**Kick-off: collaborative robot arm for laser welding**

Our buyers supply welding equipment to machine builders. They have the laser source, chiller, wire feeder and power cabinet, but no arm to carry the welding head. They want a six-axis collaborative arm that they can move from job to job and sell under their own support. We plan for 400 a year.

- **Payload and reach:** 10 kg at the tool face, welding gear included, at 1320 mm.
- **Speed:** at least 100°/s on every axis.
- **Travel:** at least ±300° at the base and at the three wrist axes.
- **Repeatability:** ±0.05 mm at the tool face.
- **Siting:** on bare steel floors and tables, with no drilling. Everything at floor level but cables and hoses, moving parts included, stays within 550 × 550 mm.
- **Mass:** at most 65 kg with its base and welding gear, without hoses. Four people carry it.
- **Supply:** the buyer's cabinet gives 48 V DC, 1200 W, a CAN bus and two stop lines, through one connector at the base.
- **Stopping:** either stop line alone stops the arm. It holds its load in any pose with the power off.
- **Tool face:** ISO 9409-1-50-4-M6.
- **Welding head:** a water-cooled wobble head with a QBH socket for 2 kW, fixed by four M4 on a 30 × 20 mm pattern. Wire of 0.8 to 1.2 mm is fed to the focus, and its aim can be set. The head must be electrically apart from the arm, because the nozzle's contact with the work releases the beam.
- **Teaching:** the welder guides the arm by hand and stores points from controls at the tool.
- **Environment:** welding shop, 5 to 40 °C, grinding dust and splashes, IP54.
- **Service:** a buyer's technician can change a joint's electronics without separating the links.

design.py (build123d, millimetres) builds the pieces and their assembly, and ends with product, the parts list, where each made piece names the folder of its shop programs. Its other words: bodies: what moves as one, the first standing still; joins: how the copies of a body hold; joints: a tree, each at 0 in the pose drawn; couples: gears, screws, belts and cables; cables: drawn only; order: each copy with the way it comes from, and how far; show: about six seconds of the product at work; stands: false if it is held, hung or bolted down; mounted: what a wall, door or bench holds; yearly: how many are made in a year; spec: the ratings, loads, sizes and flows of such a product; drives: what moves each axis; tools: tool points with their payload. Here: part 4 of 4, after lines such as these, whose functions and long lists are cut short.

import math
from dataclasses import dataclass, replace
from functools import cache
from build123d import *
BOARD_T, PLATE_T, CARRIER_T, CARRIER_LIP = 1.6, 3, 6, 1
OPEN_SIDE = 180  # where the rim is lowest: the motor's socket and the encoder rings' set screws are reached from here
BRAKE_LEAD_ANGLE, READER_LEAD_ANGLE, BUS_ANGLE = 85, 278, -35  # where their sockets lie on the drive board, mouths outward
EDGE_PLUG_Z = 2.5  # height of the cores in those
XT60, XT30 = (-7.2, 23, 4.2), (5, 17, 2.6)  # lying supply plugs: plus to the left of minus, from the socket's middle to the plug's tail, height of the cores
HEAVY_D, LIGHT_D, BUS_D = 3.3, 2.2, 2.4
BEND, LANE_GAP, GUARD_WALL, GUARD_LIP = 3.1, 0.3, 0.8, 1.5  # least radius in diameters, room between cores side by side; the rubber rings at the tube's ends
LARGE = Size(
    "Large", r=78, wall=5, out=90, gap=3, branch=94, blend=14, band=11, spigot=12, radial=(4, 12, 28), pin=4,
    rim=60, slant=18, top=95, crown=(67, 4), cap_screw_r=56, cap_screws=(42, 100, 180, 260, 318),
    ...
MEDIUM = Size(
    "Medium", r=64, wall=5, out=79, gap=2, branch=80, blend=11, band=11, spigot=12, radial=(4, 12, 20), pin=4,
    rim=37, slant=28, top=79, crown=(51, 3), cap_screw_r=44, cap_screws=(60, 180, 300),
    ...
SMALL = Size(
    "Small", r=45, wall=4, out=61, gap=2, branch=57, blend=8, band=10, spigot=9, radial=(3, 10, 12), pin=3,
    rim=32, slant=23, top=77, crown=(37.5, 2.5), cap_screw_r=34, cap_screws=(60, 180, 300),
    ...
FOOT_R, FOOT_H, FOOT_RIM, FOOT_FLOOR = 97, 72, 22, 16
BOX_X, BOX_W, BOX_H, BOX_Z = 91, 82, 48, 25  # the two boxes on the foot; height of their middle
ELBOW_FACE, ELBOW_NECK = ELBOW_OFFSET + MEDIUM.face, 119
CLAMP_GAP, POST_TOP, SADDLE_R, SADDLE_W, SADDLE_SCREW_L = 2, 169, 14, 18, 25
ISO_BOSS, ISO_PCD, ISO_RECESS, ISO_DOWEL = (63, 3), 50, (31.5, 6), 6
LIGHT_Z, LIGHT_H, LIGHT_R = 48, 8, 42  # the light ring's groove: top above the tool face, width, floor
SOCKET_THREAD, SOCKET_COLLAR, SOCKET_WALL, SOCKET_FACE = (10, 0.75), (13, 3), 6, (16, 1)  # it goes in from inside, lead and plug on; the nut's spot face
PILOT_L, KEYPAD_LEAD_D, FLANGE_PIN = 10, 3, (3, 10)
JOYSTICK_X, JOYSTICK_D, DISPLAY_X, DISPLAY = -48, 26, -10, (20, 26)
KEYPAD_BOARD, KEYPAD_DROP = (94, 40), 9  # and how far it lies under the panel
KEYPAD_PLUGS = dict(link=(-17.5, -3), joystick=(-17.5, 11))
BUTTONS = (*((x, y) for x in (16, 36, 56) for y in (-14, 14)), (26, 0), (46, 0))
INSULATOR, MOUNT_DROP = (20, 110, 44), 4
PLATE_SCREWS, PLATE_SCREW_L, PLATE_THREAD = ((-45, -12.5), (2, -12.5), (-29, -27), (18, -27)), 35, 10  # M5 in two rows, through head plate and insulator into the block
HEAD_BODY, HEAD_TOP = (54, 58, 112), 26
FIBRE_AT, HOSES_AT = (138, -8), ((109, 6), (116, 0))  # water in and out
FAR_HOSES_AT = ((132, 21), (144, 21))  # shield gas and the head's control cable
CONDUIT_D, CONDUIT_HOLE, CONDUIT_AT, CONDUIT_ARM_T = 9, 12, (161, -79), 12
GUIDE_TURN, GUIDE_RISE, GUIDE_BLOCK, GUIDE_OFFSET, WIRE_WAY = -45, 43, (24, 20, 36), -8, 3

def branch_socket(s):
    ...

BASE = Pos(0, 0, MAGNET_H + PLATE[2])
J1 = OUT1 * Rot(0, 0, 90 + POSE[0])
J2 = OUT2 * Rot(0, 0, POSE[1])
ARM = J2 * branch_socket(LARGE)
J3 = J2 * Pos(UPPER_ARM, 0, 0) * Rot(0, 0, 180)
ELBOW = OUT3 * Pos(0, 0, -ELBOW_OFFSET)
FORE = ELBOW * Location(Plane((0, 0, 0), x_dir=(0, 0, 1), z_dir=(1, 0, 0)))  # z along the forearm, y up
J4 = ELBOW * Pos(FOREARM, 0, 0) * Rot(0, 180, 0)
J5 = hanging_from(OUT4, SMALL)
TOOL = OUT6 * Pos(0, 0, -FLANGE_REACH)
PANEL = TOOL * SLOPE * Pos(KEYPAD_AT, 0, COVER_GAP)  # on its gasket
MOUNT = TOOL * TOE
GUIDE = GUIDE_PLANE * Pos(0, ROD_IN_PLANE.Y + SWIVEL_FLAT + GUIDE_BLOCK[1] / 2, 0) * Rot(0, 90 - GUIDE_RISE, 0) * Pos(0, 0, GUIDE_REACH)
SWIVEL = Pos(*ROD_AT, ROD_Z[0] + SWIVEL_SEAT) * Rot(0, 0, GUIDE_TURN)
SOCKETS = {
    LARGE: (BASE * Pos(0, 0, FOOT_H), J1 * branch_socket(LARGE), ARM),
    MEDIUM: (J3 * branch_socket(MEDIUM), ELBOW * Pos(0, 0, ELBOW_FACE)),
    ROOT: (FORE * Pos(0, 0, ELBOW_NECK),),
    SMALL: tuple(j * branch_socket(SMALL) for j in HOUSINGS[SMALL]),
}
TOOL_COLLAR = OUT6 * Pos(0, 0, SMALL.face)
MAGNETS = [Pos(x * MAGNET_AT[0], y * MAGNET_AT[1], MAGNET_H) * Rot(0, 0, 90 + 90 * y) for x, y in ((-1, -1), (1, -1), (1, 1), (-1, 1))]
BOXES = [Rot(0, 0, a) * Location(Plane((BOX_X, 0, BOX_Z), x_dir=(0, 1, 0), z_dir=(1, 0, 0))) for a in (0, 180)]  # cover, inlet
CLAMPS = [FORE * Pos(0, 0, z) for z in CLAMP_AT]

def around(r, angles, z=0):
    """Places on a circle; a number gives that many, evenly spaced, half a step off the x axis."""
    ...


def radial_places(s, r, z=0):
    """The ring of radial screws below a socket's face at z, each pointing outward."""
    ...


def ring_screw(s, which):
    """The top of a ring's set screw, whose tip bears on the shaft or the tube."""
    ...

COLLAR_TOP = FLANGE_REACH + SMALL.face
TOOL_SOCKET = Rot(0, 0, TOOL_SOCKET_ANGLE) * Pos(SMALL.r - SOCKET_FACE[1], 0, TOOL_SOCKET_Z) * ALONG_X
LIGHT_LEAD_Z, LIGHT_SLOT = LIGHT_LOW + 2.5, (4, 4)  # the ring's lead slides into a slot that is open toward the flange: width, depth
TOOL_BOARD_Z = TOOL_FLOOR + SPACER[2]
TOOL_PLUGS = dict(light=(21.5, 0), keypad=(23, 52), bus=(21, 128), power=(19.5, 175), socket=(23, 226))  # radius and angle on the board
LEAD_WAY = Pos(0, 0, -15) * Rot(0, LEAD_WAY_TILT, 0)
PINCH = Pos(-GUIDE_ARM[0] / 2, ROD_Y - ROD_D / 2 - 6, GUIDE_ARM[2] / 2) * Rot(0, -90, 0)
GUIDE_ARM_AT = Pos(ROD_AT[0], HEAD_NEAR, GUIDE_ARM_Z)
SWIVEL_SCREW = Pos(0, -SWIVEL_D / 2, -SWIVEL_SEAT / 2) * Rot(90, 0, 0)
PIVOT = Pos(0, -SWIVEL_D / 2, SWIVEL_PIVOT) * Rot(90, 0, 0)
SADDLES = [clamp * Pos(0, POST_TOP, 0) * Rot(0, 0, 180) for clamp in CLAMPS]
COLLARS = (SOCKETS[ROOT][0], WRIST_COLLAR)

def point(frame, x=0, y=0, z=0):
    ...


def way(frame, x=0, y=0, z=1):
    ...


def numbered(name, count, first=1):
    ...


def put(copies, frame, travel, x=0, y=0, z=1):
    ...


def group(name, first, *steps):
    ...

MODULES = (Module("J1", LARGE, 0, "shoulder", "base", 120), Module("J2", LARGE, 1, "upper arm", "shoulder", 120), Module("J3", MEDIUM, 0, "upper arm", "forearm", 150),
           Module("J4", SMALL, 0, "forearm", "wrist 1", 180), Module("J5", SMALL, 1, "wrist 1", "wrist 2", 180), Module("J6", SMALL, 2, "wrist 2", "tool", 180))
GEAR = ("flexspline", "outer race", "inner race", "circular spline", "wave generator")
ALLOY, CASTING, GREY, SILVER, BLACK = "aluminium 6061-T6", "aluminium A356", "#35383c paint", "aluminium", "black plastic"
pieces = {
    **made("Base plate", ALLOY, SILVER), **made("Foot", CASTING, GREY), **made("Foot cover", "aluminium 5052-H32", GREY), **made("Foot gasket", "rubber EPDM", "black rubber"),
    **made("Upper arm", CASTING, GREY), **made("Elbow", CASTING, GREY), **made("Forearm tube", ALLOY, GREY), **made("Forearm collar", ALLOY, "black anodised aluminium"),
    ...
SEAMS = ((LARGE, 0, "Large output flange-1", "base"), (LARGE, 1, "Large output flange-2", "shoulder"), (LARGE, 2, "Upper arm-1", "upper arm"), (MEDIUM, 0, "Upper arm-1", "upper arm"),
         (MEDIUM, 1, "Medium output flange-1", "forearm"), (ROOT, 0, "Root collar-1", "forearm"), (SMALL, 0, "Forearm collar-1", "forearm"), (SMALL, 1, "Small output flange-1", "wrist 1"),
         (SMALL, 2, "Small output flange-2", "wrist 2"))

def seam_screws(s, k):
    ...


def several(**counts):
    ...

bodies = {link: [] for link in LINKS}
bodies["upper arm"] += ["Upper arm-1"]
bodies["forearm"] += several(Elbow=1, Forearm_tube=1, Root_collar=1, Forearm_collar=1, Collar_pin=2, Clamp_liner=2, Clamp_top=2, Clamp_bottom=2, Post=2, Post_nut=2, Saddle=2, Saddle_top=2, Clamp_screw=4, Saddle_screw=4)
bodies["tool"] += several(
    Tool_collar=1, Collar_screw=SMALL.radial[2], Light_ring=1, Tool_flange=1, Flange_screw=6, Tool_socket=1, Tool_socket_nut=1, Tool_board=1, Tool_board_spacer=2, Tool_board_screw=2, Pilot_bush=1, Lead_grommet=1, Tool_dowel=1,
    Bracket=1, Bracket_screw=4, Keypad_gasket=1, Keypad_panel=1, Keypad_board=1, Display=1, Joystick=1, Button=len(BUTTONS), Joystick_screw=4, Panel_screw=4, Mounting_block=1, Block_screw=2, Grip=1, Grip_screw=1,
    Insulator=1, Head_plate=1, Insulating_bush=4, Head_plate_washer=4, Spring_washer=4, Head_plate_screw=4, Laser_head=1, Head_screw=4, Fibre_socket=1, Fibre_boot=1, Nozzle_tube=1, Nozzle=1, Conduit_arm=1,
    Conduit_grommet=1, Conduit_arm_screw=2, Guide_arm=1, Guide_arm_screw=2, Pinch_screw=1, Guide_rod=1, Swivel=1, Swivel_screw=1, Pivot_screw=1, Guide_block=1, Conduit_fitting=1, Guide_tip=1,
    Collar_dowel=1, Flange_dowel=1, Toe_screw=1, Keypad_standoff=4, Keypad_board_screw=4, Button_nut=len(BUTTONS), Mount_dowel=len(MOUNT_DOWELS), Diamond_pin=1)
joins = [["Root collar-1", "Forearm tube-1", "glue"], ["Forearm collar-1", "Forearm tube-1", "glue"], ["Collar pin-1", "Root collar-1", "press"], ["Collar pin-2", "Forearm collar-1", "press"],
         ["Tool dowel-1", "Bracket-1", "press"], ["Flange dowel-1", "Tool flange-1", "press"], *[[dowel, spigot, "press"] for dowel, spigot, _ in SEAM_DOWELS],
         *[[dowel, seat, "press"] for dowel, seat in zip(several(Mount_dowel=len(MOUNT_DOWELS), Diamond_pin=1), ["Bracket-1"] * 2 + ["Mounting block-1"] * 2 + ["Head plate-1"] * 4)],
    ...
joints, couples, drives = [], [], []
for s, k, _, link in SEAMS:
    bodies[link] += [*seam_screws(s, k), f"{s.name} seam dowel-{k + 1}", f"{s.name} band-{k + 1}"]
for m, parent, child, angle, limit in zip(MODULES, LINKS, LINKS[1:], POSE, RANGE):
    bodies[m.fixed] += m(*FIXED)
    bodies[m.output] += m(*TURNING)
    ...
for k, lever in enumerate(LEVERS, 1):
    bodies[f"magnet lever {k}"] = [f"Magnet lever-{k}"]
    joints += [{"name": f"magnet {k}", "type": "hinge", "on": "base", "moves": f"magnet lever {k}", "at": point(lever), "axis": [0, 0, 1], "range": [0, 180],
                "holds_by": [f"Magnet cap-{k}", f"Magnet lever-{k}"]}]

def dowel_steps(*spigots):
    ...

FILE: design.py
def module_steps(m):
    front = lambda copies, travel=200: put(copies, m.at, travel, z=-1)
    rear = lambda copies, travel=120: put(copies, m.at, travel)
    ring = lambda which: (rear(m(f"{which} encoder ring")), put(m(f"{which} ring screw"), m.at * ring_screw(m.size, which), 15))
    return [
        group(f"{m.name} shaft", m("motor shaft"), front(m("rotor")), front(m("wear sleeve"), 20), rear(m("rear bearing outer", "rear bearing inner"))),
        group(f"{m.name} front", m("front flange"), front(m("shaft seal")), front(m("O-ring"))),
        group(f"{m.name} motor", m("motor housing"), front(m("motor dowel")), front(m("stator")), front(f"@{m.name} shaft"), front(f"@{m.name} front"), front(m("bearing outer", "bearing inner")),
              front(m("bore snap ring")), front(m("shaft snap ring"))),
        group(f"{m.name} output", m("output flange"), rear(m("inner seal")), rear(m("cable tube")), rear(m("output O-ring"), 200)),
        group(f"{m.name} carrier", m("encoder carrier"), front(m("tube bearing outer", "tube bearing inner"), 20), front(m("encoder reader"), 20), front(m("reader screw"), 20)),
        group(m.name, m("housing"), front(f"@{m.name} motor"), front(m(*GEAR)), front(m("gear screw")), front(m("locknut")), front(m("seam seal"), 20), front(f"@{m.name} output"), front(m("spline screw")),
              front(m("seam ring")), *dowel_steps(*m("output flange")), rear(m("brake", "brake disc")), rear(m("lower pillar")), *ring("motor"), *ring("output"), rear(f"@{m.name} carrier"),
              *[rear(m(part)) for part in ("carrier screw", "thermal pad", "board spacer", "drive board", "upper pillar", "cable guard")], front(m("output cable guard"), 20)),
    ]


def seam_steps(number):
    s, k, _, _ = SEAMS[number]
    return [*[put(screw, SOCKETS[s][k] * place, 15) for screw, place in zip(seam_screws(s, k), radial_places(s, s.seat_r))], {"put": [f"{s.name} band-{k + 1}"], "in_place": "opened"}]


def clamp_steps(k):
    clamp, screws, last = CLAMPS[k - 1], numbered("Clamp screw", 2, 2 * k - 1), numbered("Saddle screw", 2, 2 * k - 1)
    above = lambda copies, travel=70: put(copies, clamp, travel, y=1, z=0)
    return [{"put": [f"Clamp liner-{k}"], "in_place": "wound"}, above(f"Clamp top-{k}"), put(f"Clamp bottom-{k}", clamp, 70, y=-1, z=0), put(screws, clamp, 30, y=-1, z=0),
            above(f"Post-{k}"), above(f"Post nut-{k}", 110), above(f"Saddle-{k}"), above(f"Saddle top-{k}"), above(last)]


order = [
    *[step for m in MODULES for step in module_steps(m)],
    group("upper arm", "Upper arm-1", *dowel_steps("Upper arm-1")),
    *[group(name.lower(), f"{name}-1", put(f"Collar pin-{k}", collar, 40), *dowel_steps(f"{name}-1")) for k, (name, collar) in enumerate(zip(("Root collar", "Forearm collar"), COLLARS), 1)],
    group("forearm", "Forearm tube-1", put("@root collar", FORE, 40, z=-1), put("@forearm collar", FORE, 40)),
    group("flange", "Tool flange-1", put("Tool socket-1", TOOL * TOOL_SOCKET, 20, z=-1), put("Tool socket nut-1", TOOL * TOOL_SOCKET, 15),
          put(several(Tool_board_spacer=2), TOOL, 40), put("Tool board-1", TOOL, 40),
          put(several(Tool_board_screw=2), TOOL, 40), put("Flange dowel-1", TOOL, 20)),
    group("pilot", "Pilot bush-1", put("Lead grommet-1", TOOL, 20)),
    group("keypad", "Keypad panel-1", put(several(Keypad_standoff=4), PANEL, 20),
          *[step for k in range(1, len(BUTTONS) + 1) for step in (put(f"Button-{k}", PANEL, 20), put(f"Button nut-{k}", PANEL, 20, z=-1))],
          put("Display-1", PANEL, 30, z=-1), put("Keypad board-1", PANEL, 30, z=-1), put(several(Keypad_board_screw=4), PANEL, 15, z=-1), put("Joystick-1", PANEL, 30), put(several(Joystick_screw=4), PANEL, 70)),
    group("bracket", "Bracket-1", put("Tool dowel-1", TOOL, 20), put(numbered("Mount dowel", 2), MOUNT, 15, x=1, z=0), put("Toe screw-1", MOUNT, 25)),
    group("head plate", "Head plate-1", put(numbered("Mount dowel", 2, 5), MOUNT, 15, x=-1, z=0), put(["Mount dowel-7", "Diamond pin-1"], MOUNT, 15, x=1, z=0)),
    group("head", several(Laser_head=1, Fibre_socket=1, Fibre_boot=1, Nozzle_tube=1, Nozzle=1), put("Guide arm-1", MOUNT, 30, y=-1, z=0), put(several(Guide_arm_screw=2), MOUNT, 60, y=-1, z=0)),
    group("guide", "Guide block-1", put("Conduit fitting-1", MOUNT * GUIDE, 20), put("Guide tip-1", MOUNT * GUIDE, 20, z=-1)),
    group("mount", "Mounting block-1", put("Grip-1", MOUNT, 30), put("Grip screw-1", MOUNT, 50, z=-1), put(numbered("Mount dowel", 2, 3), MOUNT, 15, x=1, z=0)),
    {"put": ["Base plate-1"]},
    *[put([f"Magnet-{k}", f"Magnet cap-{k}", f"Magnet lever-{k}"], magnet, 200, y=-1, z=0) for k, magnet in enumerate(MAGNETS, 1)],
    put(several(Magnet_screw=16), BASE, 25), put(several(Foot_dowel=2), BASE, 30),
    group("foot", "Foot-1", put("Foot gasket-1", BOXES[0], 20), put("Foot cover-1", BOXES[0], 20), put(numbered("Foot screw", 4), BOXES[0], 20), put("Base connector-1", BOXES[1], 20), put(numbered("Foot screw", 4, 5), BOXES[1], 20)),
    put("@foot", BASE, 100), put(several(Foot_bolt=4), BASE, 100),
    put("@J1", J1, 40), *seam_steps(0), put("@J2", J2, 40), *seam_steps(1), put("@upper arm", ARM, 40), *seam_steps(2), put("@J3", ARM, 40), *seam_steps(3),
    put("Elbow-1", J3, 40, z=-1), *seam_steps(4), put("@forearm", FORE, 40), *seam_steps(5), put("@J4", FORE, 40), *seam_steps(6),
    put("@J5", J4, 40, z=-1), *seam_steps(7), put("@J6", J5, 40, z=-1), *seam_steps(8),
    put("Tool collar-1", TOOL, 40, z=-1), *[put(screw, TOOL * place, 15) for screw, place in zip(several(Collar_screw=SMALL.radial[2]), radial_places(SMALL, SMALL.r))],
    put("Light ring-1", TOOL, 30, z=-1), put("@flange", TOOL, 30, z=-1), put(several(Flange_screw=6), TOOL, 50, z=-1),
    *[step for m in MODULES for step in (put(m("retaining plate"), m.at, 40), put(m("plate screw"), m.at, 20), put(m("gasket"), m.at, 100), put(m("cap"), m.at, 100), put(m("cap washer"), m.at, 20), put(m("cap screw"), m.at, 20))],
    put("@pilot", TOOL, 20, z=-1), put("@bracket", TOOL, 30, z=-1), put(several(Bracket_screw=4), TOOL, 50, z=-1),
    put("Keypad gasket-1", PANEL, 20), put("@keypad", PANEL, 30), put(several(Panel_screw=4), PANEL, 15),
    put("@mount", MOUNT, 30, x=1, z=0), put(several(Block_screw=2), MOUNT, 70, x=1, z=0),
    put("Insulator-1", MOUNT, 30, x=1, z=0), put("@head plate", MOUNT, 30, x=1, z=0),
    *[put(numbered(name, len(PLATE_SCREWS)), MOUNT, 45, x=1, z=0) for name in ("Insulating bush", "Head plate washer", "Spring washer", "Head plate screw")],
    put("@head", MOUNT, 30, x=1, z=0), put(several(Head_screw=4), MOUNT, 30, x=-1, z=0),
    put("Guide rod-1", MOUNT, 130), put("Pinch screw-1", MOUNT * GUIDE_ARM_AT * PINCH, 25), put("Swivel-1", MOUNT, 30, z=-1), put("Swivel screw-1", MOUNT * SWIVEL * SWIVEL_SCREW, 15),
    put("@guide", MOUNT * SWIVEL, 30, y=1, z=0), put("Pivot screw-1", MOUNT * SWIVEL * PIVOT, 40),
    put("Conduit arm-1", MOUNT, 100), put(several(Conduit_arm_screw=2), MOUNT, 30), put("Conduit grommet-1", MOUNT, 30), *clamp_steps(1), *clamp_steps(2),
]


# ---------------------------------------------------------------- cables
SLEEVE, CONDUIT, DOWNWARD = "#4b4a4c fabric", "#ff4a1c plastic", (0, 0, -1)
FOOT_LOOP, FLANGE_LOOP, FLANGE_LOOP_Z, LIGHT_LOOP_BEND, TIE_Y = 40, (14, 19), 39, 11, 6  # the service loops at both ends of the arm, and the tie of those under the caps
LIGHT_PLUG_R = TOOL_PLUGS["light"][0]
KEYPAD_LEAD_AT = (1.4, 2.9)  # in the tool board's opening, beside the supply's cores


def via(body, frame, x, y, z, heading=(0, 0, 1)):
    return [body, point(frame, x, y, z), way(frame, *heading)]


def backward(points):
    return [[body, at, [-v for v in heading]] for body, at, heading in reversed(points)]


def supply_plug(s, tube):
    """The socket for the branch's cores or the cable tube's, lying on the drive board with its mouth along x."""
    return Rot(0, 0, 180 * tube) * Pos(0, s.supply_y, s.board_top)


def laid(body, frame, d, *corners):
    """Straight from corner to corner, and round each at the cable's least radius; a fourth number widens that bend."""
    spots = [Vector(*corner[:3]) for corner in corners]
    ways = [(b - a).normalized() for a, b in zip(spots, spots[1:])]
    run = [(spots[0], ways[0])]
    for corner, spot, before, after in zip(corners[1:], spots[1:], ways, ways[1:]):
        r, turn = BEND * d + sum(corner[3:]), math.radians(before.get_angle(after))
        inward = (after - before * math.cos(turn)).normalized()
        centre, steps = spot - before * r * math.tan(turn / 2) + inward * r, math.ceil(turn / math.radians(31))
        run += [(centre + (before * math.sin(a) - inward * math.cos(a)) * r, before * math.cos(a) + inward * math.sin(a)) for a in (turn * k / steps for k in range(steps + 1))]
    run += [(spots[-1], ways[-1])]
    return [via(body, frame, *at, tuple(heading)) for k, (at, heading) in enumerate(run) if k == 0 or (at - run[k - 1][0]).length > 0.1]


def lane(d, core, plug):
    """The three lie side by side, the bus on the -y side: the y of this one on its way to that kind of supply plug."""
    return (d + LANE_GAP) * ((1 + core * math.copysign(1, plug[0])) / 2 if core else -1)


def twisted(bodies, start, end, lanes):
    """Down the z axis that two frames share, from a lane of the first to a lane of the second; the supply's cores change lanes round each other."""
    shift, middle, half = start.inverse() * end, sum(lanes) / 2, (lanes[0] - lanes[1]) / 2
    turn = math.degrees(math.atan2(*reversed(way(shift, 1, 0, 0)[:2])))

    def spot(t):
        eased = t * t * (3 - 2 * t)
        return (Rot(0, 0, turn * eased) * Pos(0, middle, shift.position.Z * t) * Rot(0, 0, -math.copysign(180, turn) * eased) * Pos(0, half)).position

    return [via(bodies[t > 0.5], start, *spot(t), tuple(spot(t + 0.01) - spot(t - 0.01))) for t in (k / 7 for k in range(1, 7))]


def service_loop(m, core):
    """Out of the cable tube and once round under the cap to its plug: the supply's cores round +y and under the retaining plate, the bus round -y."""
    s, (pitch, _, height) = m.size, m.size.supply_plugs[1]
    y, high, step = lane(s.core_d, -core, s.supply_plugs[1]), s.loop_z, s.core_d + LANE_GAP
    mouth = [(0, y, s.board_top - 3), (0, y, high)]
    if not core:
        return laid(m.fixed, m.at, BUS_D, *mouth, (-s.entry_r, y, high), (-s.entry_r, -s.loop_y, high), (s.entry_r, -s.loop_y, high), (s.entry_r, 0, high), (s.entry_r, 0, s.board_top + 2))
    right, far, left, wide, under = s.loop_y - step - y, s.loop_y - y, y - s.pillar_r, step - y, s.plate_z - s.core_d / 2
    ring = -math.sqrt((s.pillar_r - 6) ** 2 - s.loop_y ** 2)
    plug = (supply_plug(s, tube=True) * Pos(0, core * pitch / 2, height)).position
    return laid(m.fixed, m.at, s.core_d, *mouth, (right, y, high, wide), (right, far, high, wide), (ring + 13, far, high), (ring, far, under), (left, far, under, wide), (left, 2, under),
                (left, plug.Y, plug.Z), tuple(plug))


def loop_tie(m):
    """Holds the supply's cores to the retaining plate, so that neither twist nor pull reaches their plug."""
    s, frame = m.size, m.at * Pos(0, TIE_Y, m.size.plate_z)
    inner, outer = (-math.sqrt((s.pillar_r + r) ** 2 - TIE_Y ** 2) for r in (-5.2, 5.2))
    top, low = PLATE_T + 0.5, -s.core_d - 0.5
    run = [(inner, -1, (0, 0, 1)), (inner, PLATE_T, (0, 0, 1)), (inner - 1, top, (-1, 0, 0)), (outer + 1, top, (-1, 0, 0)), (outer, PLATE_T, DOWNWARD), (outer, -1, DOWNWARD),
           (-s.pillar_r - 1, low, (1, 0, 0)), (inner - 1, low, (1, 0, 0)), (inner, -1, (0, 0, 1))]
    return {"d": 1, "finish": BLACK, "through": [via(m.fixed, frame, x, 0, z, heading) for x, z, heading in run]}


def through_tube(m, core, link, beyond, y):
    """From its plug on the drive board down the cable tube, toward that lane of the frame beyond."""
    s = m.size
    start = m.at * Pos(0, 0, s.board_top - 3)
    return backward(service_loop(m, core)) + twisted((m.fixed, link), start, beyond, (lane(s.core_d, -core, s.supply_plugs[1]), y))


def branch_mouth(m):
    """Where the cables come into the branch, down z."""
    return m.at * branch_socket(m.size) * Rot(0, 0, 180)


def up_from_branch(m, core, d):
    """Up between the motor and the wall, and over the drive board's edge to its plug."""
    s, (pitch, _, height) = m.size, m.size.supply_plugs[0]
    if core:
        plug = (supply_plug(s, tube=False) * Pos(0, core * pitch / 2, height)).position
        x, y = math.sqrt(s.riser_r ** 2 - plug.Y ** 2), plug.Y
    else:
        plug, (x, y, _) = (around(r, [BUS_ANGLE], s.board_top + EDGE_PLUG_Z)[0].position for r in (s.edge_plug_r + 3, s.riser_r))
    start = lane(d, core, s.supply_plugs[0])
    return laid(m.fixed, m.at, d if core else BUS_D, (s.branch, start, 0), (s.riser_r + 1, start, 0), (x, y, s.reader_z - 7), (x, y, plug.Z), tuple(plug))


def tool_plug(name):
    """That socket's place on top of the tool board."""
    r, angle = TOOL_PLUGS[name]
    return TOOL * around(r, [angle], TOOL_BOARD_Z + BOARD_T)[0]


def at_tool_plug(name, x=0, y=0, z=0):
    return tuple((TOOL.inverse() * tool_plug(name) * Pos(x, y, z)).position)


def in_foot(core, y):
    """Out of the first joint and once round in the foot to the connector."""
    r, end = FOOT_LOOP - y, 10 - BOX_X
    return laid("base", BASE, HEAVY_D if core else BUS_D, (0, y, FOOT_H), (0, y, BOX_Z), (r, y, BOX_Z), (r, r, BOX_Z), (-r, r, BOX_Z), (-r, -y, BOX_Z), (end, -y, BOX_Z))


def in_flange(core, y):
    """Out of the last joint and once round in the tool flange to its plug."""
    high, (wide, far) = FLANGE_LOOP_Z, FLANGE_LOOP
    mouth = [(0, y, COLLAR_TOP), (0, y, high)]
    if not core:
        x, end, z = at_tool_plug("bus", z=2)
        return laid("tool", TOOL, BUS_D, *mouth, (0, -far, high), (wide + 3, -far, high), (wide + 3, end, high), (x, end, high), (x, end, z))
    return laid("tool", TOOL, LIGHT_D, *mouth, (-wide - y, y, high), (-wide - y, -far - y, high - 4), (wide + y, -far - y, high - 9), (wide + y, y - 7, high - 14),
                *(at_tool_plug("power", x, 2 * core, 4.5) for x in (-12, 0)))


def harness(core):
    """One core from board to board: 1 is plus, -1 minus, 0 the bus."""
    one, two, three, four, five, six = MODULES
    heavy_y, light_y, last_y = lane(HEAVY_D, core, XT60), lane(LIGHT_D, core, XT30), lane(LIGHT_D, -core, XT30)
    linked = lambda near, far, d, y: through_tube(near, core, far.fixed, branch_mouth(far), y) + up_from_branch(far, core, d)
    upper_arm = twisted(["upper arm"] * 2, branch_mouth(two) * Rot(0, 180, 0), branch_mouth(three), (heavy_y, heavy_y))
    elbow = laid("forearm", ELBOW, LIGHT_D, (0, light_y, ELBOW_FACE), (0, light_y, 0, 30), (ELBOW_NECK, light_y, 0))
    heavy = [through_tube(one, core, "base", SOCKETS[LARGE][0], heavy_y) + in_foot(core, heavy_y), linked(two, one, HEAVY_D, heavy_y),
             backward(up_from_branch(two, core, HEAVY_D)) + upper_arm + up_from_branch(three, core, HEAVY_D)]
    light = [through_tube(three, core, "forearm", SOCKETS[MEDIUM][1], light_y) + elbow + up_from_branch(four, core, LIGHT_D), linked(four, five, LIGHT_D, light_y), linked(five, six, LIGHT_D, light_y),
             through_tube(six, core, "tool", TOOL_COLLAR, last_y) + in_flange(core, last_y)]
    finish = {1: "red rubber", -1: "black rubber", 0: "#3a7d44 rubber"}[core]
    return [{"d": d if core else BUS_D, "finish": finish, "through": run} for runs, d in ((heavy, HEAVY_D), (light, LIGHT_D)) for run in runs]


def leads(m):
    """The motor's cable to the socket that hangs under the drive board's open side; the brake's and the encoder reader's round its edge."""
    s = m.size
    motor = m.at * Rot(0, 0, OPEN_SIDE)

    def round_edge(d, finish, angle, r, z):
        out, high = s.riser_r - 1, s.board_top + EDGE_PLUG_Z
        return {"d": d, "finish": finish, "through": laid(m.fixed, m.at * Rot(0, 0, angle), d, (r, 0, z), (out, 0, z), (out, 0, high), (s.edge_plug_r + 3, 0, high))}

    return [{"d": s.lead_d, "finish": "blue rubber", "through": [*(via(m.fixed, motor, s.pillar_r - 1, 0, z) for z in (s.stack_end + s.overhang, s.brake_z + 5)), via(m.fixed, motor, s.plug_r, 0, s.carrier_top)]},
            round_edge(1.6, "yellow rubber", BRAKE_LEAD_ANGLE, s.brake_r, s.brake_z + 6), round_edge(1, "white rubber", READER_LEAD_ANGLE, s.end_r + 11, s.reader_z + 0.5)]


def loose(*points):
    """A free run through (body, x, y, z) and finished points, each heading from the point before it to the point after."""
    spots = [Vector(*p[1:]) if len(p) == 4 else Vector(*p[1]) for p in points]
    return [[p[0], list(spot), [round(v, 3) for v in (spots[min(k + 1, len(spots) - 1)] - spots[max(k - 1, 0)]).normalized()]] if len(p) == 4 else p
            for k, (p, spot) in enumerate(zip(points, spots))]


def in_saddle(k, z):
    return via("forearm", SADDLES[k], 0, 0, z)


def cable_tie(body, frame, r, tail=0):
    """Round the sleeve or the conduit, whose axis is the frame's z; a tail that isn't cut off runs toward -y."""
    loop = [via(body, frame * place, 0, 0, 0, (0, -1, 0)) for place in around(r + 0.5, range(360, -1, -45))]
    return {"d": 2.5, "finish": BLACK, "through": loop + [via(body, frame, r + 0.5, -tail, 0, (0, -1, 0))] * (tail > 0)}


FOREARM_TIE, HEAD_TIE, CONDUIT_TIE = FORE * Pos(0, 150, 362), MOUNT * Pos(*FIBRE_AT, HEAD_TOP + 122), MOUNT * Pos(*CONDUIT_AT, -MOUNT_DROP - 3) * Rot(0, 0, 90)
GATHER = via("forearm", Location(), 60, -18, 934, (2, 5, 5))  # where the sleeve narrows toward the first saddle
INLET_END = via("base", BASE * BOXES[1], 0, 0, 17)
outside = [
    {"d": 40, "finish": SLEEVE, "through": loose(
        ("base", -420, 60, 22), ("base", -320, 30, 50), ("base", -230, -10, 115), ("base", -115, -65, 200), ("shoulder", -35, -105, 300), ("shoulder", 0, -115, 410), ("upper arm", 13, -105, 550),
        ("upper arm", 13, -90, 700), ("forearm", 20, -85, 810), ("forearm", 36, -65, 884), GATHER)},
    {"d": 2 * SADDLE_R - 1, "finish": SLEEVE, "through": [GATHER, in_saddle(0, -10), in_saddle(0, 24)]},
    {"d": 34, "finish": SLEEVE, "through": loose(in_saddle(0, 24), ("forearm", 225, -30, 878), via("forearm", FOREARM_TIE, 0, 0, 0), in_saddle(1, -24))},
    {"d": 40, "finish": SLEEVE, "through": loose(
        in_saddle(1, 24), ("forearm", 445, -108, 715), ("wrist 1", 500, -115, 645), ("wrist 2", 555, -115, 610), ("wrist 2", 605, -105, 615), ("tool", 645, -95, 670), ("tool", 690, -85, 715),
        ("tool", 750, -75, 732), ("tool", 815, -60, 715), ("tool", 865, -45, 650), via("tool", HEAD_TIE, 0, 0, 0, DOWNWARD), via("tool", MOUNT, *FIBRE_AT, HEAD_TOP + 68, DOWNWARD))},
    {"d": 2 * SADDLE_R - 1, "finish": SLEEVE, "through": [in_saddle(1, -24), in_saddle(1, 24)]},
    cable_tie("forearm", FOREARM_TIE * Rot(0, 180, 12), 17, tail=135), cable_tie("tool", HEAD_TIE, 20), cable_tie("tool", CONDUIT_TIE, CONDUIT_D / 2, tail=20),
    *[{"d": 6, "finish": colour, "through": [via("tool", MOUNT, x, y, HEAD_TOP + 10), via("tool", MOUNT, x - 1, y, HEAD_TOP + 55), via("tool", MOUNT, x + 14, y - 4, HEAD_TOP + 105, (1, 0, 2))]}
      for (x, y), colour in zip(HOSES_AT, ("#e8401c plastic", "#1c4fd0 plastic"))],
    *[{"d": 6, "finish": "black rubber", "through": [via("tool", MOUNT, x, y, HEAD_TOP + 10), via("tool", MOUNT, x, y - 2, HEAD_TOP + 55), via("tool", MOUNT, x, y - 16, HEAD_TOP + 105, (0, -1, 2))]}
      for x, y in FAR_HOSES_AT],
    {"d": CONDUIT_D, "finish": CONDUIT, "through": loose(
        ("base", -560, 450, 6), ("base", -375, 410, 225), ("base", -105, 350, 460), ("shoulder", 145, 185, 745), ("forearm", 240, 60, 810), ("forearm", 330, -25, 795), ("forearm", 415, -50, 772),
        ("forearm", 575, -70, 770), ("wrist 2", 720, -95, 778), ("tool", 800, -110, 760), ("tool", 865, -105, 690), ("tool", 890, -97, 560), via("tool", MOUNT, *CONDUIT_AT, CONDUIT_ARM_T, DOWNWARD),
        via("tool", MOUNT, *CONDUIT_AT, -20, DOWNWARD), ("tool", 916, -105, 290), via("tool", MOUNT * GUIDE, 0, 0, GUIDE_BLOCK[2] / 2 + 20, DOWNWARD))},
    {"d": 14, "finish": "black rubber", "through": loose(INLET_END, ("base", -190, 10, 112), ("base", -300, 80, 50), ("base", -400, 130, 8))},
]

PATH = (((-36.5, 4.9, -12.9, -30.9, -15.5, 18.3), 0.9), ((-36.5, 8.5, -6.9, -21.4, -15.5, 18.3), 0.3), ((-24.6, -1.4, 2.7, -16.5, -16.8, 5.4), 0.6), ((-6.7, -6.3, 8, -8.2, -16.7, -14.1), 0.6),
        ((15.4, -2.9, 7.8, 4, -13.3, -37.6), 0.6), ((18.7, -8.2, -1.5, -9.2, 4, -5.9), 0.5), ((39.5, 12.8, 13.3, 35.9, 33.8, -8.3), 0.7), ((34.2, 25.6, -2.3, 35.5, 31.6, -3), 0.6),
        ((31.1, 37.4, -20.6, 30.2, 30.2, 0), 0.6), ((0, 0, 0, 0, 0, 0), 1))
SHOW = [{"move": {m.name: angle for m, angle in zip(MODULES, angles)}, "seconds": seconds} for angles, seconds in PATH]

# Supply: the cabinet has the mains, its earth, two contactors and a 30 A fuse, and gives 48 V DC (25 A rated, 40 A for seconds) through the base connector.
#   Its brake chopper, on the arm's side of the contactors, turns the braking energy into a 3 ohm resistor from 52 V on (900 W).
#   Red and black run from drive board to drive board: 4 mm2 with XT60 plugs to J3, whose board has a 12 A fuse for the 1.5 mm2 and XT30 plugs beyond.
#   They end on the tool board, behind its 1 A fuse. Each length has a plug at both ends that passes the cable tube, with a boot moulded over its terminals.
#   The green bus is five cores of 0.14 mm2: CAN high, low and ground, and the stop lines A and B (24 V, 4 mA each).
#   All are single high-flex cores in FEP, without a jacket. Nothing grips them in the tube: a joint's turn spreads from the service loop under its cap to the next plug,
#   over some 300 mm at the wrists and 400 or more elsewhere, and the loop gives the 1 mm by which that turn shortens them.
# Each drive board makes 12 V, 5 V (encoder reader, CAN) and 3.3 V (controller) from the 48 V.
#   Motor (blue, three cores of 2.5, 1.5 and 0.5 mm2; 16 A, 10 A and 4 A rated, by size, and 1.6 times that at peak): its three-phase bridge, by an MR60 plug (30 A) or a VH (10 A).
#   The bridge lies on a gap pad on the encoder carrier, whose legs take its heat to the motor housing and the casting.
#   Brake (yellow, two cores, 48 V, 0.17 A): three low-side switches in series, worked by stop line A, stop line B and the controller. A 33 V clamp drops it in 20 ms.
#   Both encoder tracks (white flat cable): the controller's SPI port.
# The tool board makes 24 V, 0.6 A for the light ring, the tool socket and the keypad (grey leads), and talks to the last two by RS-485.
# The keypad board makes 3.3 V for its buttons, the display and the joystick.
# Every socket of the CAN bus and of the RS-485 line has a TVS array beside it.
# The stop button is on the pendant and has two contacts. The cabinet's safety relay drops both stop lines, and either alone stops the arm (category 1 stop, two channels):
#   the brakes close at once, while the motors slow the arm and hold it; 0.25 s later a timer on each line takes the 12 V off the gate drivers, whatever the controllers do.
#   The relay's test pulses find a line that is shorted to the other or to 48 V. Each controller reads back both lines, the brake's switches and the gate drivers' supply,
#   and the cabinet tries each channel alone before it lets the arm run. Two contactors in series drop 0.5 s after the lines.
#   Until then the encoders count on; the cabinet stores each joint's turn with the brakes closed, and checks it against the absolute ring at the next start.
# The wire comes through the orange conduit, the guide block and its tip to the focus.
cables = [
    *[cable for core in (1, -1, 0) for cable in harness(core)], *[loop_tie(m) for m in MODULES], *[lead for m in MODULES for lead in leads(m)],
    {"d": KEYPAD_LEAD_D, "finish": "grey rubber", "through": [
        *laid("tool", TOOL, KEYPAD_LEAD_D, at_tool_plug("keypad", z=2), at_tool_plug("keypad", z=15), (*KEYPAD_LEAD_AT, TOOL_BOARD_Z + BOARD_T + 15), (*KEYPAD_LEAD_AT, TOOL_BOARD_Z + 2)),
        *(via("tool", TOOL, 0, 0, z, DOWNWARD) for z in (ISO_RECESS[1], -6)),
        via("tool", TOOL * LEAD_WAY, 0, 0, 9.5), via("tool", TOOL * LEAD_WAY, 0, 0, 27), via("tool", PANEL, -61, 0, -21, (1, 0, 0)), via("tool", PANEL, -28, -3, -22, (1, 0, 0)),
        via("tool", PANEL, *KEYPAD_PLUGS["link"], -KEYPAD_DROP - BOARD_T - 1)]},
    {"d": 1.5, "finish": "grey rubber", "through": [via("tool", PANEL, JOYSTICK_X + 9.5, 8, -9, (1, 0, 0)), via("tool", PANEL, -24, 11, -19, (1, 0, 0)),
                                                    via("tool", PANEL, *KEYPAD_PLUGS["joystick"], -KEYPAD_DROP - BOARD_T - 1)]},
    {"d": 1.6, "finish": "grey rubber", "through": laid(
        "tool", TOOL, 1.6, (LIGHT_R, 0, LIGHT_LEAD_Z), (LIGHT_PLUG_R, 0, LIGHT_LEAD_Z),
        *((x * LIGHT_PLUG_R, y * LIGHT_PLUG_R, LIGHT_LEAD_Z, LIGHT_LOOP_BEND) for x, y in ((1, 1), (-1, 1), (-1, -1), (1, -1))), (LIGHT_PLUG_R, 0, LIGHT_LEAD_Z - 1), at_tool_plug("light", z=1))},
    {"d": 2, "finish": "grey rubber", "through": laid(
        "tool", TOOL, 2, *(tuple((TOOL_SOCKET * Pos(0, 0, -SOCKET_WALL - z)).position) for z in (SOCKET_COLLAR[1], 8)), at_tool_plug("socket", z=7.5), at_tool_plug("socket", z=1))},
    *outside,
]

product = {
    "name": "Collaborative laser welding arm, 10 kg, 1320 mm",
    "yearly": 400,
    "pieces": pieces, "bodies": bodies, "joins": joins, "joints": joints, "couples": couples, "drives": drives, "cables": cables, "order": order,
    "tools": [{"on": "Tool flange-1", "at": point(TOOL), "payload_kg": 10}],
    "mounted": several(Magnet=4), "stands": False,  # switched on, the magnets hold it to a steel floor or table
    "show": SHOW,
    "spec": {"grams": 56300, "volts": 48, "watts": 1200},
}
